Children of about eight and up want one toy that is two: a dart pistol for shooting at a target, and a robot to play with afterwards. We want a toy dart pistol that unfolds by hand into a standing, winged robot with the look of a truck. A child must be able to convert it both ways without tools, and nothing but the darts may come off. Legs, arms and wings should stay where they are put.

It shoots the common foam suction dart, one at a time, and carries two spares. Children load the dart before or after making the toy ready to shoot, so both must work. It is played with indoors, dropped, and pulled at by the limbs.

We make moulded plastic toys. Our presses run one colour at a time, and assembly is by hand with screwdrivers and cement, so every extra piece costs us labour. The toy sells in supermarkets at a low price.

| Target or limit | Value |
|---|---|
| Yearly volume | 50,000 |
| Pistol with dart loaded, at most | 300 x 80 x 190 mm |
| Robot's height, at least | 220 mm |
| Mass with three darts, at most | 350 g |
| Dart | 13 mm across, 64 mm long, 6 mm bore, 1 to 1.5 g |
| Level shot from 1.2 m height, at least | 5 m |
| Dart's energy over its contact area, at most | 2,500 J/m² |
| Force to make it ready for a shot, at most | 30 N |
| Pull on the trigger, at most | 15 N |
| Force to start unfolding a limb, at its end, at most | 10 N |
| Abuse, pull or push on any limb | 70 N, nothing cracks or comes off |
| Robot stands on a slope of | 3° |
| Factory cost, packed, without tooling, at most | 6 euros |

The designer's answer:

**What throws the dart**

The shot comes first, because it fixes what must stay rigid. A level shot from 1.2 m falls for 0.49 s, so 5 m needs about 10 m/s, and more with drag. I aim at 15 m/s, which is 0.16 J in a 1.4 g dart.

Two motor-driven flywheels would do it, but four AA cells weigh about 92 g. On a toy that already comes to some 300 g, that breaks the 350 g limit, and motors, switch and battery box eat into the 6 euros. A spring that pushes the dart directly is the cheapest. But the child would then cock it through the dart, and 18 N on a foam ring of 105 mm² is 0.17 MPa, which crushes soft foam. So I take a spring-driven air piston.

The cylinder has a 20 mm bore and the piston a 35 mm stroke: 11 cm³ of air. The main spring has 1 mm wire, 15 mm outside diameter and 11 active coils, so its rate is 79,000 x 1⁴ / (8 x 14³ x 11) = 0.33 N/mm. From 75 mm free it is fitted at 54.8 mm and held cocked at 21 mm, which gives 6.6 and 18 N and 0.41 J for the shot. Even if all of that reached the dart, its 14.6 mm cup would carry 2,450 J/m², just inside the limit; at 15 m/s it is about 940.

Cocking with a dart already loaded means that air must get in behind a blocked barrel. The piston's O-ring does this. As the piston is drawn back, the ring leaves the rear side of its groove, and air passes under it through two slots. In the shot it is thrown on to that side and seals. No separate valve is needed.

**A barrel that must not split**

The robot needs two legs where the pistol has its barrel. Splitting the barrel would give each leg half a tube, and two long joints would have to hold air every time the toy is folded. I keep barrel and cylinder as one rigid moulding fixed to the frame, and make each leg an open shell that closes round it. The barrel stays visible between the robot's legs, which I accept.

The grip could be made of the folded arms, but then every squeeze of the hand loads shoulders and elbows. Instead the grip parts down its middle into two wings, and the arms lie in pockets in the sides of the torso. They set the width, 71.4 mm over the arm guards.

For cocking, a knob on the piston rod would have to come out where the head is. So the whole torso is the slide. It rides on two ribs of the frame and travels 37 mm. A blade under the chest draws the rod's hook, after 2 mm of free run that leaves the blow at the end of the shot to a rubber pad. A light spring returns the torso. At full draw the pull is 18 N from the main spring and 4.7 N from the return spring, 23 N before friction.

A nylon catch drops 2.2 mm into a notch in the acetal rod. It leans on the spring seat, which is screwed to the barrel, so the main spring's force closes within the launcher and does not pull the frame apart. The trigger lifts the catch with a wedge of about 25°. Friction on the catch's two faces is 2 x 0.2 x 18 = 7 N, its spring adds about 2.5 N, the greased wedge needs about 0.8 of that, and the trigger's spring adds 2.7 N: about 10 N.

**Joints that hold, latches that let go**

Each leg turns on a 3 mm steel pin, 105 mm from the sole, and opens 20°. Standing at 17°, a foot bears 1.5 N some 10 mm outside its hip, or 0.015 N·m. A rubber pad pressed on the hinge should hold about 0.1 N·m. The wings have the same pads, and O-rings brake shoulders, neck, links and butts.

A click latch shuts the legs. Its blade is 5.2 mm wide, 2.6 mm thick and 21 mm from root to barb. Bending it 0.65 mm takes 2,200 x 5.2 x 2.6³ x 0.65 / (4 x 21.2³) = 3.4 N. Over a 45° barb with friction that is about 6.4 N at the latch and 5 N at the foot, plus 1 N for the brake. The grip's latch works out at about 6 N at the end of the butt.

In robot form the mass sits behind the bore, by about 18 mm as I estimate it, while the muzzle rings touch the floor only 12 mm back. The robot would fall over backwards. Each bumper therefore carries a heel that reaches 27 mm back and stands 1.6 mm beyond the muzzle, so that the robot leans slightly forward.

**Fifty-two moulded shapes**

One colour per shot means one piece per colour, so trim is moulded separately and pegged or cemented on. At 50,000 a year moulds pay, and ABS suits them: tough, cheap, and it takes solvent cement. Main shells have 1.8 mm walls, the small ones 1.5 mm, with draft along one pull. Plunger, spring seat, hip brackets and the wings' links are acetal, because they rub on other pieces or carry a hinge. The links also need its strength: in ABS, with a 3.6 mm bar, they would bear about 50 N sideways, 20 N less than the abuse asked for. Acetal yields at about 62 MPa against 43 for ABS, which gives 50 x 62 / 43 = 72 N, and the outer link's bar is 4.2 mm thick for some reserve. Only the hubs and the ornaments are sprayed.

The cost aim decides how left and right are treated. Eight shapes serve both sides unchanged: hip knuckle, hip bracket, wheel, hub, vent panel, chest panel, upper arm and guide link. That saves eight moulds and eight chances to mix up hands.

Bought parts are 34 tapping screws of 2.3 mm, four hinge pins and ten O-rings. There is no wiring.

**Putting it together**

The launcher is built first, as a closed cartridge: pad, plunger, spring, then the seat with two screws. It lies in the left frame half with trigger, small springs and the dart holder's spine. The right half closes over them with five screws. Holder covers, legs and wings follow. The torso's back slides on from behind, arms and head are laid in, and the chest is screwed down with four screws. Those four also give access to the arms and neck later; cemented trim and pressed pins are not meant to come apart.

To unfold it, the child pulls the legs and the grip halves apart, opens the wings to 24° or more, swings out the butts and then the finger pieces. The order matters, because the butts lock the finger pieces while the grip is shut.

**Against the brief**

- Volume: met; every hard plastic piece is moulded for 50,000 a year.
- Pistol's size: met as drawn, 268.5 x 71.4 x 168 mm, from the dart's cup to the antennae. The longer frame asked for below must still be checked against 300 mm.
- Robot's height: met, about 255 mm.
- Mass: about 300 g by estimate, before the longer frame and stronger hips and wings; to be confirmed by weighing.
- Darts: met. The bore narrows from 13.4 to 12.5 mm to grip the foam, and two spares sit under the barrel.
- Range: to be tested; about 6 m expected.
- Dart's energy: inside the limit by calculation; to be tested on the real contact area.
- Cocking: 23 N plus friction, about 25 N expected; to be tested.
- Trigger: about 10 N; to be tested.
- Unfolding: about 6 N; to be tested.
- Loading and cocking in either order: provided for by the ring; to be tested.
- Conversion without tools: met; no piece but the darts comes off in converting. Rough pulling is judged under abuse.
- Limbs that stay put: to be tested.
- Standing on 3°: to be tested; I expect it to tip at about 5°, a little sooner with the longer frame. The dart must be out of the barrel.
- Abuse at 70 N: missed. At the hip, 70 N x 105 mm lands on a stop only 6.4 mm from the pin, at least 1,150 N. I expect bracket and leg to start yielding at about 36 N at the foot. The wing is worse: with the butt swung down, 70 N x 130 mm at its end lands on a stop less than 6 mm from the wing's pin, at least 1,500 N, which takes the frame's ABS lugs past their yield. The 72 N of the wings' links is for a 3.6 mm bar and too near 70 N to rely on; the 4.2 mm bar as drawn, its studs and the guide link must be worked out, and so must shoulders and elbows. The stops of hip and wing must move farther from their pins, with bracket, leg, grip half and frame made to carry the full 7.4 N·m at the hip and 9.1 N·m at the wing. Every limb must then pass 70 N, pulled and pushed, before release, and the stronger pieces will cost some mass.
- Drops: to be tested.
- Cost: not costed, and doubtful with 122 pieces to put together by hand. Material, moulding, bought parts, labour and packing must be added up before release; if they pass 6 euros, separate trim has to go. The hand-driven launcher, the shared shapes and the coloured plastic help to keep the cost down.

Two more weak points are mine. The gap that opens between belt and pelvis during cocking is unguarded and can pinch. Before release the frame must be lengthened behind the pelvis, so that the torso and its buckle, when home, stop more than a finger's width short of it all round. The rod's hook, the return spring and the slide's ribs must move back with the torso, and that has still to be worked out. The model doesn't have this longer frame yet, nor the stronger hips and wings asked for under abuse. And the wheels turn, but do not carry the toy.

design.py (build123d, millimetres) builds the pieces and their assembly, and ends with product, the parts list, where each made piece names the folder of its shop programs. Its other words: bodies: what moves as one, the first standing still; joins: how the copies of a body hold; joints: a tree, each at 0 in the pose drawn; after: joints that move first; holds_by: the pair that keeps a setting, or hand, or load; stops: copies that meet at the end of a range; loops: pins that close a linkage; springs: their two ends; order: each copy with the way it comes from, and how far; show: about six seconds of the product at work; stands: false if it is held, hung or bolted down; comes_out: pulls right out; limbs: a latch, tab or flap that bends as part of its piece; yearly: how many are made in a year; spec: the ratings, loads, sizes and flows of such a product; drives: what moves each axis; tools: tool points with their payload. Part 1 of 3:

FILE: design.py
"""Transforming robot toy blaster: a spring-air dart pistol that unfolds into a winged truck robot.

Pieces that are drawn from the side have X along the barrel from the muzzle, Y up from the bore and Z outward
from the middle plane; they are the left ones, and the right ones are their mirror images. Torso and barrel
have Y across and Z up. An outline lists (x, y) or (x, y, corner radius); a facet is three points of a plane.
"""
import math
from functools import cache

from build123d import *


# Mouldings and fasteners
WALL, THIN = 1.8, 1.5
DRAFT, RIB_DRAFT = 2, 0.6
SEAM = 0.1  # each moving half stands this far off the middle plane
PLAY = 0.2
BORE_HEIGHT = 130
SIDES = (1, -1)
SCREW_D, SCREW_L, HEAD_D, HEAD_H = 2.3, 8, 4.4, 1.9
SHORT_SCREW_L, PIVOT_SCREW_L, WASHER_D, WASHER_T = 5, 10, 6, 0.5
PILOT_D, CLEAR_D, WELL_D = 1.9, 2.8, 5
BOSS_D, WELL_BOSS_D, SPIGOT_L, WELL_FLOOR = 4.6, 7.8, 1.5, 1.9
STUD_D, PEG_D, PEG_PLAY = 4.6, 2.4, 0.1
PIN_D, KNURL = 3, 0.05  # the knurl's crests stand 0.15 over the pin; it is drawn at its mean diameter
RING_BORE, RING_SEAT_D, FRICTION_CORD, STEP_L = 4.5, 7, 1.5, 1.8  # O-rings 4.5 x 1.5 brake the small pivots, squeezed 18%
BRAKE_L, BRAKE_W, BRAKE_T, BRAKE_SQUEEZE = 10, 4, 2, 0.4  # rubber pads brake hips and wings
LEAD_IN, RING_LIP = 0.4, (5.4, 0.7)  # chamfer of the rings' seats; lip that keeps a ring on its trunnion

# A click latch and a cone peg hold the legs shut, and another pair the grip; each frees at 5 to 8 N at the limb's end
BARB, BARB_ANGLE, BARB_W, LATCH_TIP, LATCH_PLAY, SHUT_OFF = 0.7, 45, 3, 5.8, 0.1, 2.2  # the barb's crest and the tip lie so far past the middle plane
NOSE_LATCH = (22.7, -14.1), 90, 5.2, 2.6, 20  # place of the hook's face, way of its barb, width, thickness, outside of the shell
GRIP_LATCH = (199.2, -87), 180, 5.5, 1.9, 12.5
CONE_D, CONE_L, CONE_ANGLE, CONE_POST_D, CONE_BOSS_D = 2, 2, 18, 3.6, 5.6

# Frame: pelvis, rail, trigger guard and receiver
HIP_W, GUARD_W, BEAM_W, RECEIVER_W = 20, 11.5, 8, 13
PELVIS = [(99, -22), (123.3, -22), (123.3, 29), (109, 29), (99, 22.5)]
PELVIS_BEVEL, HIP_PLATE = ((21.5, 17.8), (29, 14.5)), (99, 123.3, -22, 21.5)
POST = [(95, -19.4), (95, -35), (114, -35), (114, -12), (99, -12), (99, -19.4)]
POST_BEVEL = (-23, HIP_W), (-35, 17.5)
RAIL = [(106, -13.6), (106, -35.9), (194, -35.9), (195.5, -29.5, 6), (202, -25.5), (211, -24.5, 6), (216, -18), (216, -14.2), (213, -14.2), (212, -13.6)]
RAIL_BEVEL, RAIL_TAIL = ((-23, HIP_W), (-35.6, GUARD_W)), ((200, HIP_W), (216, 15))
GUARD_FRONT = [(105, -30), (107.5, -37), (119, -52.6)]
GUARD = [*GUARD_FRONT, (138, -52.4), (148, -51, 2), (156, -64.6, 2), (160, -63.6), (162, -60.4), (154.2, -54.6), (170.4, -36.1), (170.4, -30)]
CHEEK, CHEEK_BEVEL = [*GUARD_FRONT, (122, -52.5), (122, -30)], ((-35, 17.5), (-52.6, GUARD_W))
OPENING = [(112.5, -24, 2), (111.6, -36.5, 4), (121, -48.4, 4), (137, -48.2), (150, -47, 6), (153.5, -37, 10), (153.5, -24, 1)]
SCOOP, SCOOP_FLOOR = [(146, -24.7), (146, -46), (156, -46), (167, -33, 4), (160, -24.7, 8)], ((152, 9), (168, 13.5))
GUARD_ROOM = [(153.3, -30), (153.3, -50), (155, -50.9), (168.6, -35.4), (168.6, -30)]
STUB_ROOM = [(151.5, -53.6), (156.8, -62.6), (159, -62), (159.7, -60.9)]
BEAM = [(71, -23), (71, -41), (84, -41), (86, -38.5), (90, -38.5), (93.5, -41.3), (100, -41.3, 2.5), (100, -23)]
RECEIVER, RECEIVER_BEVEL = [(118, -22), (206, -22), (213, -15), (213, 19), (118, 19)], ((15, RECEIVER_W), (19, 9))
SLIDE_RIB = (126, 212.5, -11.7, -9.7), 15.5
RIVETS, RIVET_D = [(118, 13), (118, -13)], 5.4
NAME_PLATE, PLATE_BOSSES = [(126, -22, 3), (199, -22, 3), (199, -15.3, 3), (126, -15.3, 3)], [(131, -18.7), (193, -18.7)]
POST_RECESS, POST_STUD, CHEVRONS = [(99.3, -31.7, 2.1), (110, -31.7, 2.1), (110, -27.3, 2.1), (99.3, -27.3, 2.1)], (101.6, -29.5), (103.6, 106.4)
BEAM_ROLL, BEAM_NOTCH = (72, 81, -32.5), [(82, -42), (82, -35.8), (88, -35.8), (93, -42)]
FRAME_SCREWS = [(78, -32), (103, -29.5), (127.3, 10), (193, -19.5), (206, 0)]

# Launcher
STROKE, TRIGGER_PULL, CATCH_DROP, CATCH_LIFT = 35, 8, 2.2, 0.9
OVERTRAVEL, PLUNGER_TRAVEL = 1.2, STROKE + 0.8  # the notch passes the catch by this much; the slide stops before the plunger does
HOOK_GAP = 2  # free run of the hook behind the blade, so that the pad, which gives 0.9, takes the whole blow
SLIDE_TRAVEL = STROKE + HOOK_GAP
BARREL_TIP, DART_SEAT, CYLINDER_FLOOR, FLANGE_X, FLANGE_T = 1, 47.5, 50, 101.5, 2
BARREL_OUTSIDE = [(BARREL_TIP, 8.3), (46, 8.75), (48, 11.5), (52, 11.55), (52, 11.75), (55, 11.8), (55, 12), (FLANGE_X, 12.5)]
MUZZLE_R, SEAT_R, CYLINDER_R, CYLINDER_MOUTH_R = 6.7, 6.25, 10, 10.5
FLANGE_W, FLANGE_H, DART_POST_D, DART_POST_TIP, PORT_D, PORT_R = 13.8, 19.5, 4, 24, 3, 4.3
PAD_T, PAD_BORE, PAD_R = 2, 13, CYLINDER_R + 0.2
PISTON_X, PISTON_R, GROOVE_R, PISTON_LAND, GROOVE_L = CYLINDER_FLOOR + PAD_T, 9.85, 7.4, 1.9, 3.9
PISTON_RING = 15, 3  # soft and greased: cocked, it floats in its groove and the air presses it tight; the bore's draft squeezes it 11% at the front, where it drags 3 N
INTAKE_W, INTAKE_R, INTAKE_END = 2.5, 6.8, 0.3  # two slots under the ring: their width, their floor, and how far short of the rear land they end
PISTON_BACK = PISTON_X + 2 * PISTON_LAND + GROOVE_L
ROD_LOW, ROD_TOP, ROD_W, HOOK_TOP, HOOK_L, ROD_FIN_W = -5, 3, 1.8, 6.2, 6, 5.5
SEAT_X, SEAT_T, SEAT_W, SEAT_H = 114.5, 2.5, 9, 10
SEAT_COLLAR = 7.8, 8.9, 2  # inner and outer radius, height; centres the main spring's end
SEAT_SCREWS, SEAT_EAR_D = [(9.5, 13.4), (-9.5, -12.6)], 5.4  # across and up; unlike, so that the seat fits one way only
CATCH_X, CATCH_T, CATCH_W, CATCH_FOOT, CATCH_TOP = 117.3, 3, 6, -12.6, 10.5
CATCH_BEVEL = 0.9, 0.4  # length and height; it lies on the trigger's wedge
CATCH_NECK_W, CATCH_SEAT = 2, CATCH_TOP + 3.5  # a neck keeps the spring, which is wider than the catch's slot, above that slot
BLADE_X0, BLADE_X1, BLADE_W, BLADE_TIP, BLADE_RAMP = 132, 144, 1.6, 3.3, (6.8, 10.4)
RETURN_SPRING_SEAT = BLADE_X1 - 0.5  # shoulders of the frame hold the spring here until the blade's ramp lifts it off them
TRIGGER = [(141, -21.5), (142.7, -32, 16), (141, -41, 9), (137, -46), (147, -46, 4), (154, -38.5), (154, -21.5)]
TRIGGER_W, TRIGGER_POCKET = 6.5, (145.2, -25, -37, 4.4)
TRIGGER_BAR = [(105.7, -22), (154, -22), (154, -18), (119, -18), (118.4, -15.3), (110.6, CATCH_FOOT + CATCH_LIFT), (105.7, CATCH_FOOT + CATCH_LIFT)]
TRIGGER_STOP = TRIGGER[-1][0] + TRIGGER_PULL
TRIGGER_WAY = [(140.3, -21), (140.3, -46.5), (155.6, -46.5), (TRIGGER_STOP, -39.3), (TRIGGER_STOP, -21)]
TRIGGER_SPRING_Z, RETURN_SPRING_Z, RETURN_SPRING_END, CATCH_SPRING_END = -29.5, 13.9, 205, 20

# Hips and legs
HIP_X, HIP_OUT, HIP_PIN_L, KNUCKLE_R, HIP_RANGE = 105.5, 22, 26, 3.7, 20
BRACKET_H, KNUCKLE_H, BRACKET_TAIL, BRACKET_NOSE = 6.2, 14.5, 111.9, 84.5
KNUCKLE_PLATE = (101.8, 112.5, -16.5, 16.5), 14, 18.15
KNUCKLE_TONGUE = 8.5, 7.2, 2.2  # half its width, depth and thickness of its flange
HIP_BRAKE_W = HIP_OUT - KNUCKLE_R + BRAKE_SQUEEZE - BRAKE_T
BRACKET_SCREWS, BRACKET_FLANGE, BRACKET_EAR, BRACKET_TOP, BRACKET_FLOOR, BRACKET_RAIL = [(94.5, 7.7), (94.5, -7.7)], 3.8, 1.5, 5, 1.4, 2.7
KEEL = [(-18, -2), (-12, -5.3), (-4.4, -5.3), (-2.2, -2.9), (-2.2, -2)]  # under each rail of the bracket, sunk into leg and pelvis
LEG = [(5.4, 15.5), (5.4, -20.6, 11.1), (23, -20.6), (25, -22.5), (94.6, -22.5), (94.6, -19), (98.6, -19), (98.6, 15.5)]
LEG_BEVEL = (12.5, HIP_W), (15.5, 16.5)
LEG_RIB_T, CROSS_RIBS, CROSS_RIB_W, BRACKET_BOSS_W = 1.2, (80.6, 85.3), 7, 12  # ribs behind the hip's bracket: thickness, places and tips
KNEE = [(71, 6), (98.6, 6), (98.6, 23.5), (90, 28), (71, 15)]
KNEE_FACETS = [((71, 14, 17), (90, 28, 15.5), (90, 14, HIP_W)), ((90, 28, 15.5), (90, 14, HIP_W), (99, 14, 19.5))]
TOE, TOE_W, TOE_LEAN = [(5.4, 9), (33, 9), (33, 15), (18, 34), (8, 34), (5.4, 14)], 15, ((18.5, 14.2), (34, 6))
TOE_FRONT = (5.6, 18, 11), (8, 34, 3.5), (8, 18, 14.5)
TOE_BAND = [(6, 13), (33.5, 13), (33.5, 15.5), (31, 18.7), (6.6, 18.7)]
TOE_STEP, TOE_CAP = (6.4, 33.5, 13, 16.7), [(8.3, 33), (17.7, 33), (17, 34.7), (8.6, 34.7)]
TOE_VENT, TOE_RIBS, TOE_RIB_PITCH = [(9.6, 20), (25, 20), (16.2, 32.4), (11.2, 32.4)], 5, 2.55
SHIN_PLATE, SHIN_PLATE_TAPER = [(32, 9), (49, 9), (48, 18.3), (32, 18.3)], ((32, 13), (49, 9.5))
LOUVRE_X, LOUVRE_PITCH, LOUVRES, LOUVRE_W = 53, 4.5, 4, 14
MUZZLE_RING, RING_ROOM = [(0, 8.6), (0.4, 11.8), (6.5, 14), (6.5, 8.6)], [(1.8, 0), (2.3, 10.5), (8.5, 12.2), (8.5, 0)]
HEEL_TAB = (72, 92, -21.7, -17.8), 22.5
VENT_WINDOW = [(32, 3.5), (35, -5), (68, -10), (70, -8), (70, 7.5), (67.5, 10.3), (27, 10.3)]
VENT_PANEL = [(24, 11.2), (31, -8), (75, -14), (75, 11.2)]
VENT_SLOTS, SLOT_W, SLOT_TOP, VENT_PEGS = [(41, -7), (52.5, -8.7), (64.2, -10.4)], 4.6, 6.3, [(29, 2.5), (72.3, 0)]
WHEEL_AT, WHEEL_R, WHEEL_IN, WHEEL_T, TREADS = (16.5, -9.5), 13, 22, 6, 12
HUB_R, JOURNAL_D, HUB_SINK = 8.3, 7, 1.6
FENDER_R, FENDER_TOP_R, FENDER_H, FENDER_ARC = 19.5, 15.6, 4, (28, 140)
SKIRT, SKIRT_W = [(27, -3), (27, -10.4), (62, -17), (64, -21.5), (70, -21.5), (71, -17), (77, -16), (77, -12.3), (73, -10.3)], 24.3
BUMPER = [(8, -3.5), (1.5, -7.5, 3), (1.5, -22.7, 12.5), (17.5, -22.7), (17.5, -3.5)]
# The robot stands on its muzzle rings and two heels, and leans 2.5 degrees forward; each heel stands out of its bumper's round end
HEEL, HEEL_W = [(-0.5, -13), (-1.6, -27.2, 1.2), (4, -27.2, 2), (16.5, -22.5), (16.5, -13)], 3.2
HIP_STANCE = 17
SKIRT_PEGS, NOSE_PEG = [(42, -9.3), (67, -14.2)], (14, 22)

# Dart holder and darts
DART_D, DART_BORE, DART_L, DART_HEAD_L, CUP_D = 13, 6, 64, 8, 14.6
SPARE_OUT, SPARE_Z, SPARE_SEAT, SPINE_W, COVER_W, MOUTH_RING = 10, -35.5, 67, 3.4, 18.7, (7.8, 1)
TONGUE_X, TONGUE_TOP, TONGUE_BOTTOM, TONGUE_W, TONGUE_FLANGE = (55, 67.3, 83.2, 96), -24.85, -39.15, BEAM_W - WALL - 0.05, 2.4  # an I-beam that fills the frame's beam
COVER = [(17.5, -26.5), (17.5, -45), (70.7, -45, 5), (70.7, -23.2), (21, -23.2)]
COVER_BEVELS = ((-23.2, 15), (-27.5, COVER_W)), ((-45, 13), (-41.5, COVER_W))
COVER_SCREWS, CRADLES = [(21.5, -47.3), (61, -47.3)], [17.6, 52]
ORNAMENT_AT, ORNAMENT_R = (56.5, -35.3), 6
ORNAMENT, ORNAMENT_PEGS = [(31, -33), (31, -38), (45, -41.3), (53, -41.3), (53, -31)], [(36, -35.5), (47, -35.5)]

# Torso: outlines are halves, seen from above
TORSO_SPLIT, BACK_Z, POCKET_X, POCKET_W, POCKET_Z = -8.5, -13.8, 141.5, 19.9, 8.5
BELT, BELT_TOP, BELT_BEVEL = [(123.1, 19.7), (130, 25.3), (140, 25.3)], 29.6, ((130, 24.4, 18.5), (140, 24.4, 18.5), (130, 15.5, 29.6))
BUCKLE, BUCKLE_BASE, BUCKLE_RIDGE = [(115.5, 12.3), (138.6, 12.3)], 29.3, ((115.5, 31), (128, 34.8), (138.6, 30.3))
WAIST, WAIST_ROOF = [(134, 21.7), (190, 21.7)], ((140, 26), (168, 33))
WAIST_BEVEL, WAIST_VENT = ((140, 14.5, 26), (168, 10, 33), (168, 21, 16.5)), [(152, 16.5), (165, 13), (167.5, 19.5), (158, 19)]
PIPE = [(143, 23.4), (172, 23.4)], 16, 3.5
SHOULDERS = [(217, 31.5), (222, 27), (224, 12)]
CHEST, CHEST_TOP = [(165.5, 10), (173, 31.5), *SHOULDERS], 38
WINDOW_FACET = (175, 6, 38), (201, 1.5, 36.5), (210, 25.5, 22.5)
LAMP_FACET = (167, 10, 31.3), (174.5, 28, 22), (174, 7, 37.5)
COLLAR_FACET = (201.5, 0, 37), (222, 0, 20), (210, 25.5, 22.5)
SHOULDER_FACET = (175, 28, 22), (207, 26.5, 21.5), (200, 31, 10)
BREAST_RIDGE, BROW = ((172, 38), (201, 36.2)), ((166.5, 32.8), (173, 38))
CHEST_PANEL, PANEL_T, PANEL_SINK = [(177, 7), (199.5, 4.5), (207.5, 24), (195, 23.5), (178.5, 12.5)], 1.2, 0.5
LAMPS, LAMP_BAR = [(172.4, 15.5), (175.2, 21.5)], [(169.3, 12.5), (172.7, 11), (178.5, 24), (174.6, 25.5)]
GRILLE, GRILLE_RIBS = [(141.5, 12.8), (165, 9)], 12
COLLAR_RADII, UNDERCUT_SLOPE = (10.5, 16), ((175.5, 19.5), (183.5, POCKET_Z))
BACK, BACK_SLOPE = [*BELT, (140, 21.7), (196, 21.7), (204, 31.5), *SHOULDERS], 16
TORSO_SCREW, TORSO_JOINT_Z, BELT_SCREW = (216.6, 19), -4.2, (135, 22.4)

# Head
NECK_X, NECK_Z, NECK_R, NECK_RANGE = 224, 4, 5.6, 90
NECK_FLANGE, NECK_GROOVE_R, NECK_GROOVE_L = (-6.1, -4.1, 7.3), 4.5, 2  # O-ring 9 x 1.5, squeezed 20%
NECK_BLOCK, NECK_KEY, NECK_BORE_R = 8.8, 9.8, 2.3
HELMET_R, HELMET_X, HEAD_TOP, EAR_X, EAR_R, EAR_W, ANTENNA_TIP = 9.3, 15.5, 25, 13.5, 4.3, 11.5, 28

# Arms
SHOULDER_X, ARM_MID, ARM_IN, SHOULDER_R, SHOULDER_H, SHOULDER_BOSS_D, SHOULDER_RANGE = 209, 26, 20, 5, 5.5, 9.4, 90
UPPER_ARM, UPPER_ARM_W, UPPER_ARM_SLOPE = (186.4, 203.4, -8, 8), 35.6, ((196, 35.6), (203.4, 31.2))
UPPER_ARM_PANEL, SHOULDER_STUD, FOREARM_LINES = (190.5, 195, -4, 4), (200, 0), (179.5, 184.5, 1.2)
TRUNNION_L = 2.2
ELBOW_X, WRIST_X, FOREARM_R, FOREARM_X, FOREARM_W, ELBOW_RANGE = 179.5, 165, 6.8, 159, 33.5, 90
TONGUE_T, TONGUE_R, ARM_POST_D, ARM_SEAM = 4.2, 5, 5, 0.15  # the shells stand apart, so that their screws squeeze the tongues
FIST_X, FIST_H, FIST_T, FINGERS = 143, 6.2, 5.5, 4
ARM_GUARD = [(145, -6.2), (169, -5.9), (179, -7.7), (179, 5.8), (169.5, 5.3), (169.5, 1), (167.3, 1), (167.3, 5.2), (145, -2.2)]
ARM_GUARD_PEGS = [(172.3, 3), (172.3, -3)]

# Grip halves, which become the wings
WING_Z, WING_OUT, WING_PIN_L, WING_KNUCKLE, WING_RANGE = -31, 9.5, 22, (176, 188, 3.5), 86
WING_OPEN = 24  # from here on the finger pieces clear the trigger guard
WING_LUG_T, WING_NECK, WING_NECK_CORES = 4.4, (4.8, 11.9), (179.5, 184.5)
WING_BRAKE_Z = WING_Z + WING_KNUCKLE[2] - BRAKE_SQUEEZE + BRAKE_T
GRIP_CHAMFER = [(WING_Z + p.X, WING_OUT + p.Y) for p in (Vector(z - WING_Z, w - WING_OUT).rotate(Axis.Z, WING_RANGE) for z, w in RAIL_BEVEL)]  # lies flat on the frame's bevel when the wing is wide open
GRIP_W, PANEL_W, NEST_W, GRIP_ROUND, FINGER_ROUND = 12.5, 14.2, 10.1, 4, 2
GRIP_BACK = (193.5, -36), (221.5, -101)
GRIP = [(154.7, -54.4), (162.6, -60.2), (162, -62.6), (176, -66), (193.7, -101.5), GRIP_BACK[1], GRIP_BACK[0], (170.9, -36)]
GRIP_FRONT_WAY = [(150, -46), (150, -104), (193, -104), (196, -99), (196, -70), (166, -46)]
GRIP_PANEL = [(175, -59.5), (176.3, -66.3), (193.9, -101.5), (226, -101.2), (204, -41.5), (185, -47.3)]
GRIP_WINDOWS = [[(191, -57), (198.5, -74), (214, -67), (206, -49.5)], [(203, -78.5), (207.5, -90), (222, -82.5), (217, -71.5)]]
GRIP_PEGS, GRIP_CONE = [(187, -54), (201, -95.5)], (205.3, -79.5)
FINGER_FRONT = (163.1, -69.6), (177.3, -108)
FINGER = [*FINGER_FRONT, (193, -101.2), (185.4, -86), (181.2, -82.8), (178.5, -77), (174, -72.4), (170, -70.1)]
FINGER_NEST = [(161.6, -65.5), (173.6, -98), (186, -99.5), (192.5, -99.5), (195, -97), (195, -84.5), (191.8, -81.2), (181.5, -77.5), (175.3, -61.6), (164.2, -61.6)]
NEST_GROOVE, NEST_GROOVE_PITCH, NEST_GROOVES = [(171.4, -66.6), (171.8, -67.5), (178.5, -64.6), (178.1, -63.7)], (1.15, -2.5), 4
FINGER_PANEL = [(161.1, -68.8), (175.9, -108.8), (193, -101.4), (177.4, -70.1), (170.5, -67.5)]  # its rear corner passes under the edge of the grip half
FINGER_SLOT, FINGER_SLOT_PITCH, FINGER_SLOTS = [(158, -74.7), (159.5, -78.7), (172, -76.3), (170.5, -72.3)], (3.2, -8.6), 3
FINGER_PEGS = [(176.5, -80.5), (180, -99)]
LINK_TOP, LINK_END, LINK_BOSS_R, LINK_R, LINK_T, LINK_RANGE = (182.5, -67.5), (181.6, -89.5), 6, 3.6, 4.2, 65
LINK_JOURNAL_W, LINK_JOURNAL_D = 6.5, 7.6  # bosses lengthen the link's journals to here
GUIDE_TOP, GUIDE_END, GUIDE_W, GUIDE_T, GUIDE_SHANK, GUIDE_TAIL = (190.5, -76.2), (189.2, -96.4), 3.6, 4.4, 3.6, 7.5
GUIDE_WAY = [(185, -95), (185.2, -99.5), (190.5, -100.3), (200, -100.3), (200, -74), (186.6, -74), (186.6, -89)]
GUARD_WAY, GUARD_WAY_W = [(163, -58), (165, -66), (184, -92), (190, -92), (190, -58)], 5.3  # lets the open finger piece pass the trigger guard
STOP_RIB = (195.1, 196.8, -93, -76.9)  # the finger piece seats on its face, and the guide link's tail stops on its top
BUTT_AT, BUTT_R, BUTT_W, LUG_W, BUTT_TOP, BUTT_RANGE = (222.5, -106.5), 6, 21.5, 7.5, 17, 230
BUTT = [(173, -110.8), (169.5, -124.5, 4), (176, -130), (184, -130), (197, -118, 12), (219, -111), (217, -101.9), (193.3, -102)]
BUTT_FACETS = [((184, -110, 21.5), (184, -120, 21.5), (216, -110, 14.5)), ((193, -102, 14), (175, -110, 16), (188, -117, 21)),
               ((170, -124, 16), (173, -111, 14), (181, -126, 21.5)), ((193, -102, 14), (216, -102, 12.5), (198, -109.5, 18.3))]
BUTT_TABS, BUTT_TAB_L, BUTT_TAB_W, BUTT_PEG_H, BUTT_PEG_L = (179.6, 183.4), 3, 3.5, 2.6, 2.4  # left and right
BUTT_OPEN = 20  # from here on the tab has left the finger piece
LUG_PEG, LUG_TAB_W, LUG_RECESS = (210, -95), 8.4, 2.4


def rect(x0, x1, y0, y1):
    return [(x0, y0), (x1, y0), (x1, y1), (x0, y1)]


def both(half):
    """A whole outline from its half at +y."""
    return [*((x, -y) for x, y in half), *reversed(half)]


def twins(*facets):
    """Facets at +y with their mirror images."""
    return [tuple((x, y * side, z) for x, y, z in facet) for facet in facets for side in (1, -1)]


def along_x(a, b):
    """The facet through two (y, z) points that runs along X."""
    return (0, *a), (100, *a), (0, *b)


def along_y(a, b):
    """The facet through two (x, z) points that runs along Y."""
    return (a[0], 0, a[1]), (a[0], 100, a[1]), (b[0], 0, b[1])


def facet_plane(facet, inside):
    """The plane of a facet, its normal pointing away from the point inside."""
    a, b, c = map(Vector, facet)
    normal = (b - a).cross(c - a).normalized()
    return Plane(a, z_dir=normal if normal.dot(a - Vector(inside)) > 0 else -normal)


def sketch(outline, inset=0):
    """The face of an outline, its edges moved inward by inset."""
    if sum(a[0] * b[1] - b[0] * a[1] for a, b in zip(outline, [*outline[1:], outline[0]])) < 0:
        outline = outline[::-1]
    points, corners = [Vector(p[:2]) for p in outline], []
    for k, point in enumerate(points):
        a, b = (point - points[k - 1]).normalized(), (points[(k + 1) % len(points)] - point).normalized()
        place = point + Vector(-a.Y - b.Y, a.X + b.X) * (inset / (1 + a.dot(b)))
        corners.append((place, outline[k][2] - inset * math.copysign(1, a.cross(b).Z) if len(outline[k]) > 2 else 0))
    with BuildSketch() as shape:
        Polygon(*(place for place, _ in corners), align=None)
        for place, radius in corners:
            if radius > 0.75:
                fillet(shape.vertices().sort_by_distance(place)[0], radius)
    return shape.face()


def pad(outline, base, top, wall=0, facets=(), rounds=(), taper=DRAFT):
    """An outline extruded from base to top with draft, cut by facets, and rounded at the edges (near this point, radius).
    With wall: the room inside it, open at the base."""
    way = math.copysign(1, top - base)
    face = Pos(0, 0, base) * sketch(outline, wall)
    with BuildPart() as part:
        extrude(face, amount=abs(top - base) - wall, dir=(0, 0, way))
        if taper:
            draft([f for f in part.faces() if abs(f.normal_at().Z) < 0.5], Plane((0, 0, base), z_dir=(0, 0, way)), taper)
        for near, radius in rounds:
            fillet(part.edges().sort_by_distance(near)[0], radius - wall)
        for facet in facets:
            split(bisect_by=facet_plane(facet, face.center()).offset(-wall), keep=Keep.BOTTOM)
    return part.solid()


def rib(x0, x1, y0, y1, tip, root):
    """A rib or a slot of these sizes at its tip, thicker toward its root."""
    return pad(rect(x0, x1, y0, y1), tip, root, taper=-RIB_DRAFT)


def post(at, d, tip, root, taper=RIB_DRAFT):
    """A boss, peg or cored hole of diameter d at its tip, thicker toward its root."""
    plane, length = Plane((*at, tip), z_dir=(0, 0, root - tip)), abs(root - tip)
    if not taper:
        return Solid.make_cylinder(d / 2, length, plane)
    return Solid.make_cone(d / 2, d / 2 + length * math.tan(math.radians(taper)), length, plane)


def cored(at, d, mouth, floor):
    """A hole of diameter d at its mouth, narrower toward its floor."""
    return post(at, d, mouth, floor, -RIB_DRAFT)


def pin(at, d, z0, z1):
    """A short peg or a hole, without draft."""
    return post(at, d, z0, z1, 0)


def stepped_stud(step, length):
    """A journal, and beyond it the seat of a friction ring; it stands on z = 0."""
    journal, seat = RING_SEAT_D / 2 - PLAY / 2, RING_BORE / 2
    return spun([(0, -0.5), (journal, -0.5), (journal, step - 0.3), (journal - 0.3, step), (seat + 0.05, step), (seat, length - 0.3), (seat - 0.3, length), (0, length)])


def ring_seat(at, mouth, floor):
    """The bore that a friction ring rubs in, with its lead-in."""
    way, r = math.copysign(1, floor - mouth), RING_SEAT_D / 2
    narrow = r - abs(floor - mouth) * math.tan(math.radians(RIB_DRAFT))
    return spun([(0, mouth - way * 0.01), (r + LEAD_IN * 0.8, mouth - way * 0.01), (r, mouth + way * LEAD_IN), (narrow, floor), (0, floor)], at)


def rod(start, way, d, length):
    return Solid.make_cylinder(d / 2, length, Plane(start, z_dir=way))


def block(x0, x1, y0, y1, z0, z1):
    return Solid.make_box(x1 - x0, y1 - y0, z1 - z0, Plane((x0, y0, z0)))


def turned(profile):
    """A profile of (x, radius) revolved about X."""
    return Solid.revolve(sketch(profile), 360, Axis.X)


def spun(profile, at=(0, 0)):
    """A profile of (radius, z) revolved about Z, standing at a point."""
    return Pos(*at) * Solid.revolve(Plane.XZ * sketch(profile), 360, Axis.Z)


def dome(plane, d, height, sunk=0.4):
    """A rivet head on a plane, its foot sunk into the wall."""
    radius = (d * d / 4 + height * height) / (2 * height)
    ball = Pos(0, 0, height - radius) * Solid.make_sphere(radius)
    return plane * ball.split(Plane.XY.offset(-sunk), Keep.TOP)


def fused(*solids):
    return solids[0].fuse(*solids[1:])


def mirrored(piece):
    """The right piece for a left one."""
    with BuildPart() as part:
        add(piece)
        mirror(about=Plane.XY, mode=Mode.REPLACE)
    return part.part


# Latches and cone pegs between the halves


def latch_body(latch, profile, half, draft):
    """A profile of (way of the barb, outward) at a latch, of this half width just past its tip, and wider toward the outside."""
    at, way, *_, outside = latch
    sides = pad(rect(-10, 10, -half, half), -LATCH_TIP - 1, outside + 1, taper=-draft)
    return Pos(*at) * Rot(0, 0, way) * (Solid.extrude(Plane.XZ.offset(-10) * sketch(profile), (0, -20, 0)) & sides)


def latch_hook(latch):
    """A springy blade on the left half, whose barb reaches into the right."""
    *_, width, thick, outside = latch
    root, back = outside - 0.5, BARB / math.tan(math.radians(BARB_ANGLE)) - BARB_W
    lean = (root - back) * math.tan(math.radians(RIB_DRAFT))
    return latch_body(latch, [(-thick - lean - 0.05, root), (-thick, -LATCH_TIP), (-0.7, -LATCH_TIP), (BARB, -BARB_W - 0.4), (BARB, -BARB_W), (0, back), (-lean, root)], width / 2, RIB_DRAFT)


def latch_window(latch, hooked):
    """The mould forms the back of the barb, or of the right half's lip, through this window, which a cemented piece covers."""
    *_, width, _, outside = latch
    top, slope = outside + 0.01, math.tan(math.radians(BARB_ANGLE))
    lean, shut = (top * math.tan(math.radians(angle)) for angle in (RIB_DRAFT, SHUT_OFF))
    if hooked:
        back = BARB / slope - BARB_W
        return latch_body(latch, [(-lean - 0.05, top), (0, back), (BARB, -BARB_W), (BARB + 1.3, -BARB_W), (BARB + 1.4 + shut, top)], width / 2 + 0.2, SHUT_OFF)
    back = BARB_W - LATCH_PLAY
    crest = back - (BARB - LATCH_PLAY) / slope
    return latch_body(latch, [(-1.2 - shut, top), (-1.2, crest), (LATCH_PLAY, crest), (BARB + LATCH_PLAY, crest + BARB / slope), (BARB + LATCH_PLAY + lean, top)], width / 2 + 0.2, SHUT_OFF)


def latch_lip(latch):
    """A stiff rib on the right half, with the lip that the barb clicks behind."""
    *_, width, _, outside = latch
    root, face, back = outside - 0.5, BARB + LATCH_PLAY, BARB_W - LATCH_PLAY
    lean = root * math.tan(math.radians(RIB_DRAFT))
    profile = [(face + 1.9, SEAM), (face - 0.2, SEAM), (LATCH_PLAY, 1.2), (LATCH_PLAY, back), (face, back), (face, root), (face + 1.9 + lean, root)]
    return latch_body(latch, profile, width / 2 + 0.1, RIB_DRAFT)


def cone_peg(at):
    return post(at, CONE_D, -CONE_L, SEAM, CONE_ANGLE)


def cone_socket(at, floor):
    """Takes the cone with 0.05 of play."""
    narrow = CONE_D / 2 + 0.05
    mouth = narrow + CONE_L * math.tan(math.radians(CONE_ANGLE))
    return spun([(0, 0), (mouth, 0), (narrow, CONE_L), (narrow - (floor - CONE_L) * math.tan(math.radians(RIB_DRAFT)), floor), (0, floor)], at)


# Frame


def frame_blocks(wall=0):
    return [pad(PELVIS, 0, PELVIS_BEVEL[0][1], wall, [along_x(*PELVIS_BEVEL)]), pad(rect(*HIP_PLATE), 0, HIP_W, wall), pad(POST, 0, HIP_W, wall, [along_x(*POST_BEVEL)]),
            pad(RAIL, 0, HIP_W, wall, [along_x(*RAIL_BEVEL), along_y(*RAIL_TAIL)]), pad(BEAM, 0, BEAM_W, wall),
            pad(RECEIVER, 0, RECEIVER_W, wall, [along_x(*RECEIVER_BEVEL)])]


def finger_room(wall=0):
    """The opening of the trigger guard and the scoop behind it."""
    return [pad(OPENING, 0, HIP_W + 1, -wall, taper=-DRAFT), pad(SCOOP, HIP_W + 1, 5, -wall, [along_y(*SCOOP_FLOOR)])]


@cache
def frame_skin(wells):
    """The outside of a frame half; the right one has the screws' wells."""
    with BuildPart() as part:
        add([*frame_blocks(), pad(GUARD, 0, GUARD_W), pad(CHEEK, 0, HIP_W, facets=[along_x(*CHEEK_BEVEL)])])
        add(finger_room(), mode=Mode.SUBTRACT)
        add(pad(rect(*SLIDE_RIB[0]), RECEIVER_W - 0.2, SLIDE_RIB[1], taper=1))
        add([dome(Plane((*at, HIP_W)), RIVET_D, 1.3) for at in RIVETS])
        add(pad(NAME_PLATE, HIP_W, HIP_W - 0.4, taper=0), mode=Mode.SUBTRACT)
        for x, y in PLATE_BOSSES[:1] if wells else PLATE_BOSSES:
            add(pin((x, y), 4.8, HIP_W - 0.5, HIP_W + 0.5))
            add(block(x - 0.5, x + 0.5, y - 2.5, y + 2.5, HIP_W, HIP_W + 1), mode=Mode.SUBTRACT)
        add(pad(BEAM_NOTCH, BEAM_W - 0.6, BEAM_W + 1, taper=0), mode=Mode.SUBTRACT)
        if wells:
            add([post(at, WELL_D, SPIGOT_L + WELL_FLOOR, HIP_W + 1) for at in FRAME_SCREWS], mode=Mode.SUBTRACT)
        else:
            floor, y = facet_plane(along_x(*POST_BEVEL), (0, 0, 0)).offset(-0.5), POST_STUD[1]
            arrows = [pad([(x, y - 1.5), (x + 1.3, y - 1.5), (x + 2.6, y), (x + 1.3, y + 1.5), (x, y + 1.5), (x + 1.3, y)], 0, HIP_W + 1, taper=0) for x in CHEVRONS]
            add(pad(POST_RECESS, 0, HIP_W + 1, taper=0).split(floor, Keep.TOP).cut(*arrows), mode=Mode.SUBTRACT)
            add(dome(on_facet(floor, POST_STUD), 3, 0.9, 0.2))
            add(pad(rect(*BEAM_ROLL[:2], BEAM_ROLL[2] - 2, BEAM_ROLL[2] + 2), BEAM_W - 0.2, BEAM_W + 1.2, taper=35))
    return part.part


def on_facet(plane, at):
    """The plane of a facet, with its origin over a point."""
    normal, origin = plane.z_dir, plane.origin
    z = origin.Z - (normal.X * (at[0] - origin.X) + normal.Y * (at[1] - origin.Y)) / normal.Z
    return Plane((*at, z), x_dir=Vector(normal.Z, 0, -normal.X), z_dir=normal)


def frame_ribs(wells):
    """Seats and guides of the launcher."""
    flange, seat, catch, lug0, lug1 = FLANGE_X + FLANGE_T + 0.2, SEAT_X - 0.2, CATCH_X + CATCH_T / 2, *WING_KNUCKLE[:2]
    stop, shelf, guide = TRIGGER_STOP + 0.05, WING_BRAKE_Z + 0.1, -1 if wells else 1
    ribs = [(flange, TRIGGER_BAR[0][0] - 0.05, -24, -17, 0), (flange, flange + 1.5, 17, 29, 0),  # barrel flange, trigger's front stop
            (seat - 1.2, seat + 1.6, guide * (SEAT_H + 0.2), guide * (SEAT_H + 1.5), 0),  # spring seat, on the edge that has no ear in this half
            (SEAT_X + SEAT_T + 0.05, catch, -9.4, 9.4, CATCH_W + 0.25),  # behind the seat, beside the catch
            (CATCH_X + CATCH_T + 0.3, 122.1, -11, 9.5, 0),  # behind the catch
            *((catch - 1, 122, z - 0.7, z + 0.7, CATCH_W + 0.25) for z in (-8.7, -4, 4, 8.7)),  # ties between the two
            (catch + 0.4, 122, CATCH_TOP + CATCH_LIFT + 0.05, CATCH_SPRING_END + 1, 2.4),  # catch's stop, and its spring's pocket
            (seat, 123, CATCH_SPRING_END, CATCH_SPRING_END + 1.5, 0), (seat, seat + 1.5, 16.6, CATCH_SPRING_END + 1, 0),
            (127, 128.4, -17.7, -14.5, 0), (152, 153.4, -17.7, -14.5, 0),  # trigger's guides
            (stop, stop + 1.6, -23, -14.5, 0), (stop, stop + 1.6, -42, -22, 3.4),  # its rear stop, as high as the finger pushes
            (168.5, lug0 - 2, TRIGGER_SPRING_Z + 3.3, TRIGGER_SPRING_Z + 4.7, 0), (168.5, lug0 - 2, TRIGGER_SPRING_Z - 0.7, TRIGGER_SPRING_Z + 0.7, 3.3),
            (lug0 - WING_LUG_T - 0.3, lug0 - 0.3, -36, TRIGGER_SPRING_Z + 4.7, 0), (lug1 + 0.3, lug1 + WING_LUG_T + 2, -36, WING_Z + 4.2, WING_OUT - 4),  # wing's lugs
            (lug1 + 0.3, lug1 + 1.9, -36, shelf + 1.5, 0),
            (lug0 - 1, lug1 + 1, shelf, shelf + 1.5, 0),  # carries the wing's brake pad
            (BLADE_X1 - 3, RETURN_SPRING_END + 1, RETURN_SPRING_Z - 4.7, RETURN_SPRING_Z - 3.3, 0),  # return spring's channel
            (BLADE_X1 - 3, RETURN_SPRING_END + 1, RETURN_SPRING_Z - 0.7, RETURN_SPRING_Z + 0.7, 3.3),
            (RETURN_SPRING_SEAT - 1.6, RETURN_SPRING_SEAT, RETURN_SPRING_Z - 4.6, 19, BLADE_W + 0.3),  # its seats
            (RETURN_SPRING_END, RETURN_SPRING_END + 1.6, RETURN_SPRING_Z - 4.7, 19, 0)]
    return [rib(*sizes, tip or -0.01, HIP_W) for *sizes, tip in ribs]


def pelvis_keel_way():
    return pad(rect(PELVIS[0][0] - 1, HIP_X, -BRACKET_H - 0.2, BRACKET_H + 0.2), HIP_OUT + KEEL[1][1] - 0.3, HIP_W + 1, taper=-SHUT_OFF)


def frame_ways():
    """What passes through the rim and the ribs."""
    return [rod((97, 0, 0), (1, 0, 0), 2 * BARREL_OUTSIDE[-1][1] + 0.2, FLANGE_X - 97),
            block(119.8, 123, ROD_LOW - PLAY, ROD_TOP + PLAY, -1, ROD_W + PLAY),
            block(BLADE_X0 - 0.15, BLADE_X1 + SLIDE_TRAVEL + 0.15, 8, 20, -1, BLADE_W + 0.4),
            pad(rect(BEAM[0][0] - 1, BEAM[0][0] + 4, TONGUE_BOTTOM - 0.04, TONGUE_TOP + 0.04), 0, TONGUE_W + 0.04),
            pad(TRIGGER_WAY, TRIGGER_W + 0.25, -1, taper=-RIB_DRAFT),
            pad(rect(WING_KNUCKLE[0] - 0.2, WING_KNUCKLE[1] + 0.2, -38, WING_Z + WING_KNUCKLE[2] + 0.5), HIP_W, -1, taper=-RIB_DRAFT),
            block(HIP_X - KNUCKLE_R - PLAY, HIP_X + KNUCKLE_R + PLAY, -KNUCKLE_H - PLAY, KNUCKLE_H + PLAY, HIP_W - WALL - 0.1, HIP_W + 1),
            pelvis_keel_way(),
            block(HIP_X, BRACKET_TAIL + 0.6, -BRACKET_H - 0.3, BRACKET_H + 0.3, HIP_W - WALL - 0.1, HIP_W + 1)]


def wing_pin_hole(length):
    """The wing's pin is pressed in from behind."""
    return rod((WING_KNUCKLE[0] - WING_LUG_T - 0.6, WING_Z, WING_OUT), (1, 0, 0), PIN_D, length)


def frame_half(wells):
    room = fused(*frame_blocks(WALL), pad(GUARD_ROOM, 0, GUARD_W - WALL)).cut(*finger_room(WALL))
    bosses = [post(at, WELL_BOSS_D if wells else BOSS_D, -0.01, HIP_W) for at in FRAME_SCREWS]
    with BuildPart() as part:
        add(frame_skin(wells))
        add([room.cut(*frame_ribs(wells), *bosses), pad(STUB_ROOM, 0, GUARD_W - WALL, taper=RIB_DRAFT)], mode=Mode.SUBTRACT)
        add([*frame_ways(), wing_pin_hole(30)], mode=Mode.SUBTRACT)
        for at in FRAME_SCREWS:
            if wells:
                play = PLAY if at in FRAME_SCREWS[1:3] else 0.6  # two neighbouring spigots locate the halves
                add([pin(at, BOSS_D + play, -1, SPIGOT_L), pin(at, CLEAR_D, 0, 5)], mode=Mode.SUBTRACT)
            else:
                add(pin(at, BOSS_D, -SPIGOT_L, 0))
                add(cored(at, PILOT_D, -SPIGOT_L, BEAM_W - 1.3 if at == FRAME_SCREWS[0] else RECEIVER_W - WALL), mode=Mode.SUBTRACT)
    return part.part


def make_frame_left():
    return frame_half(False)


def make_frame_right():
    return mirrored(frame_half(True))


# Launcher


def make_barrel():
    """Barrel, dart post and air cylinder in one, with the flange that the frame holds. The spring seat is screwed to its two bosses, and shuts the plunger in."""
    end = FLANGE_X + FLANGE_T
    with BuildPart() as part:
        add(turned([(BARREL_TIP, 0), *BARREL_OUTSIDE, (FLANGE_X, 0)]))
        add(block(FLANGE_X, end, -FLANGE_W, FLANGE_W, -FLANGE_H, FLANGE_H))
        chamfer(part.edges().group_by(Axis.X)[-1], LEAD_IN)
        add([Plane.YZ * post(at, BOSS_D, SEAT_X, end - 0.5).cut(cored(at, PILOT_D, SEAT_X, end + 1)) for at in SEAT_SCREWS])
        add(turned([(BARREL_TIP, 0), (BARREL_TIP, MUZZLE_R + 0.4), (BARREL_TIP + 0.8, MUZZLE_R), (DART_SEAT, SEAT_R), (DART_SEAT, 0)]), mode=Mode.SUBTRACT)
        add(turned([(CYLINDER_FLOOR, 0), (CYLINDER_FLOOR, CYLINDER_R), (end - 1.5, CYLINDER_MOUTH_R), (end, CYLINDER_MOUTH_R + 0.6), (end, 0)]), mode=Mode.SUBTRACT)
        add(turned([(DART_POST_TIP, 0), (DART_POST_TIP, DART_POST_D / 2 - 0.3, 1.2), (DART_SEAT, DART_POST_D / 2), (DART_SEAT, 0)]))
        with BuildSketch(Plane.YZ.offset(DART_SEAT)):
            with PolarLocations(PORT_R, 4, 45):
                Circle(PORT_D / 2)
        extrude(amount=CYLINDER_FLOOR - DART_SEAT, mode=Mode.SUBTRACT)
    return part.part


def make_impact_pad():
    with BuildPart() as part:
        with BuildSketch():
            Circle(PAD_R)
            Circle(PAD_BORE / 2, mode=Mode.SUBTRACT)
        extrude(amount=PAD_T)
    return part.part


def make_brake_pad():
    """Presses on the barrel of a hinge."""
    with BuildPart() as part:
        with BuildSketch():
            Rectangle(BRAKE_W, BRAKE_L)
        extrude(amount=BRAKE_T)
    return part.part


def piston_hollow(length):
    return turned([(PISTON_BACK - 2, 0), (PISTON_BACK - 2, 5), (PISTON_X, 5.3), (PISTON_X - length, 5.3), (PISTON_X - length, 0)])


def make_plunger():
    """Piston and rod. The catch drops into the notch, and the torso's blade pulls the hook.
    The ring is the intake valve: in cocking it leaves the rear land and air passes under it, and in the shot it seals on that land."""
    groove, notch, hook = PISTON_X + PISTON_LAND, CATCH_X + CATCH_T - STROKE + OVERTRAVEL, BLADE_X1 + 0.05
    floor, ramp = ROD_TOP - CATCH_DROP, CATCH_X - PLUNGER_TRAVEL - 0.2
    outline = [(PISTON_BACK - 1, ROD_LOW), (hook + HOOK_L, ROD_LOW), (hook + HOOK_L, ROD_TOP), (hook + 3, HOOK_TOP), (hook, HOOK_TOP), (hook, ROD_TOP),
               (notch, ROD_TOP), (notch, floor), (ramp, floor), (ramp - 2.4, ROD_TOP), (PISTON_BACK - 1, ROD_TOP)]
    with BuildPart() as part:
        add(turned([(PISTON_X, 0), (PISTON_X + 0.2, PISTON_R), (groove - 0.05, PISTON_R), (groove + 0.05, GROOVE_R), (groove + GROOVE_L - 0.05, GROOVE_R),
                    (groove + GROOVE_L + 0.05, PISTON_R), (PISTON_BACK - 0.1, PISTON_R), (PISTON_BACK + 0.2, 0)]))
        add(pad(outline, -ROD_W, ROD_W, taper=0))
        for side in (1, -1):  # fins centre the spring, and stop the stroke at the seat
            add(pad(rect(PISTON_BACK - 1, SEAT_X - PLUNGER_TRAVEL, -2, 0), 0, side * ROD_FIN_W, taper=1))
        intake = rect(PISTON_X - 1, groove + GROOVE_L - INTAKE_END, -INTAKE_W / 2, INTAKE_W / 2)
        add([pad(intake, side * INTAKE_R, side * (PISTON_R + 1), taper=-1) for side in SIDES], mode=Mode.SUBTRACT)
        add(piston_hollow(1), mode=Mode.SUBTRACT)
    return part.part


def make_spring_seat():
    """Its collar keeps the spring's end on the axis, so that the plunger's fins enter the coils."""
    bore, outside, height = SEAT_COLLAR
    with BuildPart() as part:
        with BuildSketch():
            RectangleRounded(2 * SEAT_W, 2 * SEAT_H, 1)
            for y, z in SEAT_SCREWS:
                SlotArc(Edge.make_line((y / 2, z / 2), (y, z)), SEAT_EAR_D)
            with Locations(*SEAT_SCREWS):
                Circle(CLEAR_D / 2 - 0.1, mode=Mode.SUBTRACT)
            with Locations((0, (HOOK_TOP + ROD_LOW) / 2)):
                Rectangle(2 * (ROD_W + PLAY), HOOK_TOP - ROD_LOW + 2 * PLAY, mode=Mode.SUBTRACT)
        extrude(amount=SEAT_T)
        add(spun([(bore, 0), (bore + 0.05, LEAD_IN - height), (bore + LEAD_IN, -height), (outside - 0.05, -height), (outside, 0)]))
    return part.part


def make_catch():
    """A frame round the rod, with a neck whose peg grips its spring, and a bevelled foot for the trigger's wedge. Its faces are greased."""
    with BuildPart() as part:
        add(block(-CATCH_W, CATCH_W, CATCH_FOOT, CATCH_TOP, -CATCH_T / 2, CATCH_T / 2))
        chamfer(part.edges().group_by(Axis.Y)[0].sort_by(Axis.Z)[0], *CATCH_BEVEL)
        add(block(-ROD_W - 0.3, ROD_W + 0.3, ROD_LOW - HOOK_TOP + ROD_TOP - 0.4, ROD_TOP, -CATCH_T, CATCH_T), mode=Mode.SUBTRACT)
        add(block(-CATCH_NECK_W, CATCH_NECK_W, CATCH_TOP, CATCH_SEAT, -CATCH_T / 2, CATCH_T / 2))
        add(Solid.make_cone(1.68, 1.3, 3, Plane((0, CATCH_SEAT, 0), z_dir=(0, 1, 0))))
    return part.part


def trigger_pocket(length):
    """Cores the trigger out from behind, round the peg of its spring."""
    floor, top, bottom, half = TRIGGER_POCKET
    behind = Plane((floor, 0, 0), x_dir=(0, 1, 0), z_dir=(1, 0, 0))
    outline = rect(bottom - 3.5, top, -half, half)
    return behind * pad(outline, 0, length, taper=-1).cut(post((TRIGGER_SPRING_Z, 0), 4, 4, -0.01))


def make_trigger():
    """Its bar and wedge run in silicone grease."""
    with BuildPart() as part:
        for side in (1, -1):
            add(pad(TRIGGER, 0, side * TRIGGER_W, taper=1))
        add(pad(TRIGGER_BAR, -ROD_W, ROD_W, taper=0))
        for side in (1, -1):
            add([pad(rect(143.5, 152, y - 0.7, y + 0.7), side * (TRIGGER_W + 0.1), side * (TRIGGER_W - 0.5), taper=20) for y in (-29, -33.5, -38)], mode=Mode.SUBTRACT)
        add(trigger_pocket(15), mode=Mode.SUBTRACT)
    return part.part


# Cocked, the main spring presses with 18 N; it sends a dart off at about 15 m/s, and the trigger takes about 10 N.
SPRINGS = {  # wire, outside diameter, active coils, free length, fitted length
    "main": (1, 15, 11, 75, SEAT_X - PISTON_BACK),
    "return": (0.45, 6, 34, 91, RETURN_SPRING_END - BLADE_X1),
    "trigger": (0.45, 6, 12, 32, WING_KNUCKLE[0] - WING_LUG_T - 0.3 - TRIGGER_POCKET[0]),
    "catch": (0.35, 4, 6, 11, CATCH_SPRING_END - CATCH_SEAT)}


def coil(name):
    wire, outer, _, _, fitted = SPRINGS[name]
    with BuildPart() as part:
        with BuildSketch():
            Circle(outer / 2)
            Circle(outer / 2 - wire, mode=Mode.SUBTRACT)
        extrude(amount=fitted)
    return part.part


def make_main_spring():
    return coil("main")


def make_return_spring():
    return coil("return")


def make_trigger_spring():
    return coil("trigger")


def make_catch_spring():
    return coil("catch")


# Darts and their holder


def make_dart_body():
    with BuildPart() as part:
        with BuildSketch():
            Circle(DART_D / 2)
            Circle(DART_BORE / 2, mode=Mode.SUBTRACT)
        extrude(amount=DART_L - DART_HEAD_L)
    return part.part


def cup_hollow(length):
    lip = CUP_D / 2 - 0.7
    return turned([(-DART_HEAD_L + 2.4, 0), (-DART_HEAD_L + 2.4, 3, 6), (-DART_HEAD_L, lip), (-DART_HEAD_L - length, lip), (-DART_HEAD_L - length, 0)])

def make_dart_head():
    """Suction cup, collar, and the stem that is cemented into the foam."""
    tip, collar = -DART_HEAD_L, DART_D / 2 + 0.3
    with BuildPart() as part:
        add(turned([(tip, 0), (tip, CUP_D / 2), (tip + 0.8, CUP_D / 2), (tip + 3.4, 4), (tip + 4.4, 4), (tip + 4.8, collar, 0.9), (-0.1, collar),
                    (0, DART_BORE / 2), (5, DART_BORE / 2), (5.8, 2), (5.9, 0)]))
        add(cup_hollow(1), mode=Mode.SUBTRACT)
    return part.part


def spare_dart_bore(side=1):
    return rod((10, SPARE_Z, side * SPARE_OUT), (1, 0, 0), 2 * SEAT_R, SPARE_SEAT - 10)


def spine_tongue(side, grow=0):
    """Half the I-beam that the frame's halves shut in. Its upper flange runs on into the holder, and far into the frame."""
    x0, x1, x2, x3 = TONGUE_X
    top, bottom = TONGUE_TOP + grow, TONGUE_BOTTOM - grow
    flange = top - TONGUE_FLANGE - 2 * grow
    outline = [(x0 - grow, top), (x0 - grow, flange), (x1 - grow, flange - 1.2), (x1 - grow, bottom), (x2, bottom, 1), (x2, flange - 4), (x2 + 4, flange), (x3, flange), (x3, top)]
    return pad(outline, 0, side * (TONGUE_W + grow))


def make_holder_spine():
    """The grey middle of the dart holder; its tongue is shut into the frame, round a screw's boss."""
    _, x1, x2, _ = TONGUE_X
    pocket = [(x1 + 1.7, TONGUE_TOP - TONGUE_FLANGE), (x1 + 1.7, TONGUE_BOTTOM + TONGUE_FLANGE), (x2 + 6, TONGUE_BOTTOM + TONGUE_FLANGE), (x2 + 6, TONGUE_TOP - TONGUE_FLANGE - 0.05)]
    with BuildPart() as part:
        for side in (1, -1):
            add([pad(COVER, 0, side * SPINE_W), *(post(at, WELL_BOSS_D - 0.2, side * SPINE_W, 0, DRAFT) for at in COVER_SCREWS)])
            add(pad(COVER, side * (SPINE_W + 0.01), side * 1 - side * WALL, WALL), mode=Mode.SUBTRACT)
            add([pad(rect(x + 0.1, x + 1.9, SPARE_Z - SEAT_R + 0.2, SPARE_Z + SEAT_R - 0.2), side * 0.5, side * 7.5, taper=1) for x in CRADLES])
            add(spine_tongue(side))
            add(spare_dart_bore(side), mode=Mode.SUBTRACT)
            add(pad(pocket, side * 1.2, side * 8, taper=-1), mode=Mode.SUBTRACT)
            add(pad(rect(SPARE_SEAT, SPARE_SEAT + 1.6, SPARE_Z - 3.4, SPARE_Z + 4), side * 0.5, side * 7.5, taper=1))
        add([post(at, BOSS_D + 0.2, 0, side * 5) for at in COVER_SCREWS for side in (1, -1)], mode=Mode.SUBTRACT)
        add([post(FRAME_SCREWS[0], WELL_BOSS_D + 0.15, 0, side * 3) for side in (1, -1)], mode=Mode.SUBTRACT)
    return part.part


@cache
def cover_skin(wells):
    with BuildPart() as part:
        add(pad(COVER, SPINE_W, COVER_W, facets=[along_x(*b) for b in COVER_BEVELS]))
        add([spun([(0, SPINE_W), (WELL_BOSS_D / 2 - 0.1, SPINE_W), (WELL_BOSS_D / 2 - 0.3, 10.5, 0.8), (0, 10.5)], at) for at in COVER_SCREWS])
        radius, proud = MOUTH_RING
        front = COVER[0][0]
        ring = fused(rod((front - proud, SPARE_Z, SPARE_OUT), (1, 0, 0), 2 * radius, proud + 1), pad(rect(front - proud, front + 1, SPARE_Z - radius, SPARE_Z + radius), SPARE_OUT, SPINE_W, taper=-1))
        add(ring & pad(rect(front - proud + 0.05, front + 2, -46, -23), SPINE_W, COVER_W))
        add(block(29.5, 30.3, -45, -23, COVER_W - 0.4, COVER_W + 1), mode=Mode.SUBTRACT)
        if wells:
            add([post(at, WELL_D - 0.3, SPINE_W + WELL_FLOOR, COVER_W) for at in COVER_SCREWS], mode=Mode.SUBTRACT)
    return part.part


def holder_cover(wells):
    room = pad(COVER, SPINE_W, COVER_W, THIN, [along_x(*b) for b in COVER_BEVELS])
    with BuildPart() as part:
        add(cover_skin(wells))
        add(room.cut(rib(CRADLES[1], CRADLES[1] + 1.4, -46, -22, SPINE_W - 0.01, COVER_W), *(post(at, WELL_BOSS_D - 0.4, 0, COVER_W) for at in COVER_SCREWS if wells)), mode=Mode.SUBTRACT)
        add([spare_dart_bore(), pad(rect(10, CRADLES[1] + 3, SPARE_Z - SEAT_R, SPARE_Z + SEAT_R), SPARE_OUT, 0, taper=-1), spine_tongue(1, 0.1)], mode=Mode.SUBTRACT)
        add([pin(at, PEG_D + PEG_PLAY, COVER_W - 2, COVER_W + 1) for at in ORNAMENT_PEGS], mode=Mode.SUBTRACT)
        for at in COVER_SCREWS:
            if wells:
                add(pin(at, CLEAR_D, 0, 6), mode=Mode.SUBTRACT)
            else:
                add(post(at, BOSS_D - 0.1, -SPINE_W, SPINE_W))
                add(cored(at, PILOT_D, -SPINE_W, 9), mode=Mode.SUBTRACT)
    return part.part


def make_holder_cover_left():
    return holder_cover(False)


def make_holder_cover_right():
    return mirrored(holder_cover(True))


@cache
def make_ornament_left():
    """A ribbed silver blade with a slotted disc."""
    (x, y), top = ORNAMENT_AT, COVER_W + 3
    with BuildPart() as part:
        add(pad(ORNAMENT, COVER_W, top, facets=[along_x((-31, COVER_W + 0.8), (-34, top))]))
        add([Pos(42.5 + 2.2 * k, -39.5, top) * Rot(0, 0, 35) * block(-0.5, 0.5, -3.5, 2.5, -0.6, 1) for k in range(4)], mode=Mode.SUBTRACT)
        add(spun([(0, COVER_W), (ORNAMENT_R, COVER_W), (ORNAMENT_R - 0.15, top + 1, 0.8), (4.7, top + 1), (4.6, top + 0.4), (3.8, top + 0.4), (3.6, top + 1.2), (0, top + 1.2)], ORNAMENT_AT))
        add([block(x - 0.5, x + 0.5, y - 4, y + 4, top + 0.5, top + 2), pin(ORNAMENT_AT, 8.6, COVER_W, top - 1.2)], mode=Mode.SUBTRACT)
        add([pin(at, PEG_D, COVER_W - THIN, COVER_W) for at in ORNAMENT_PEGS])
    return part.part


def make_ornament_right():
    return mirrored(make_ornament_left())


# Legs


def leg_blocks(wall=0):
    return [pad(LEG, SEAM, HIP_W, wall, [along_x(*LEG_BEVEL)]), pad(KNEE, SEAM, HIP_W, wall, KNEE_FACETS),
            pad(TOE, SEAM, TOE_W, wall, [along_x(*TOE_LEAN), TOE_FRONT]), pad(SHIN_PLATE, SEAM, 13, wall, [along_y(*SHIN_PLATE_TAPER)])]


def near_half(solid):
    return solid.split(Plane.XY.offset(SEAM), Keep.TOP)
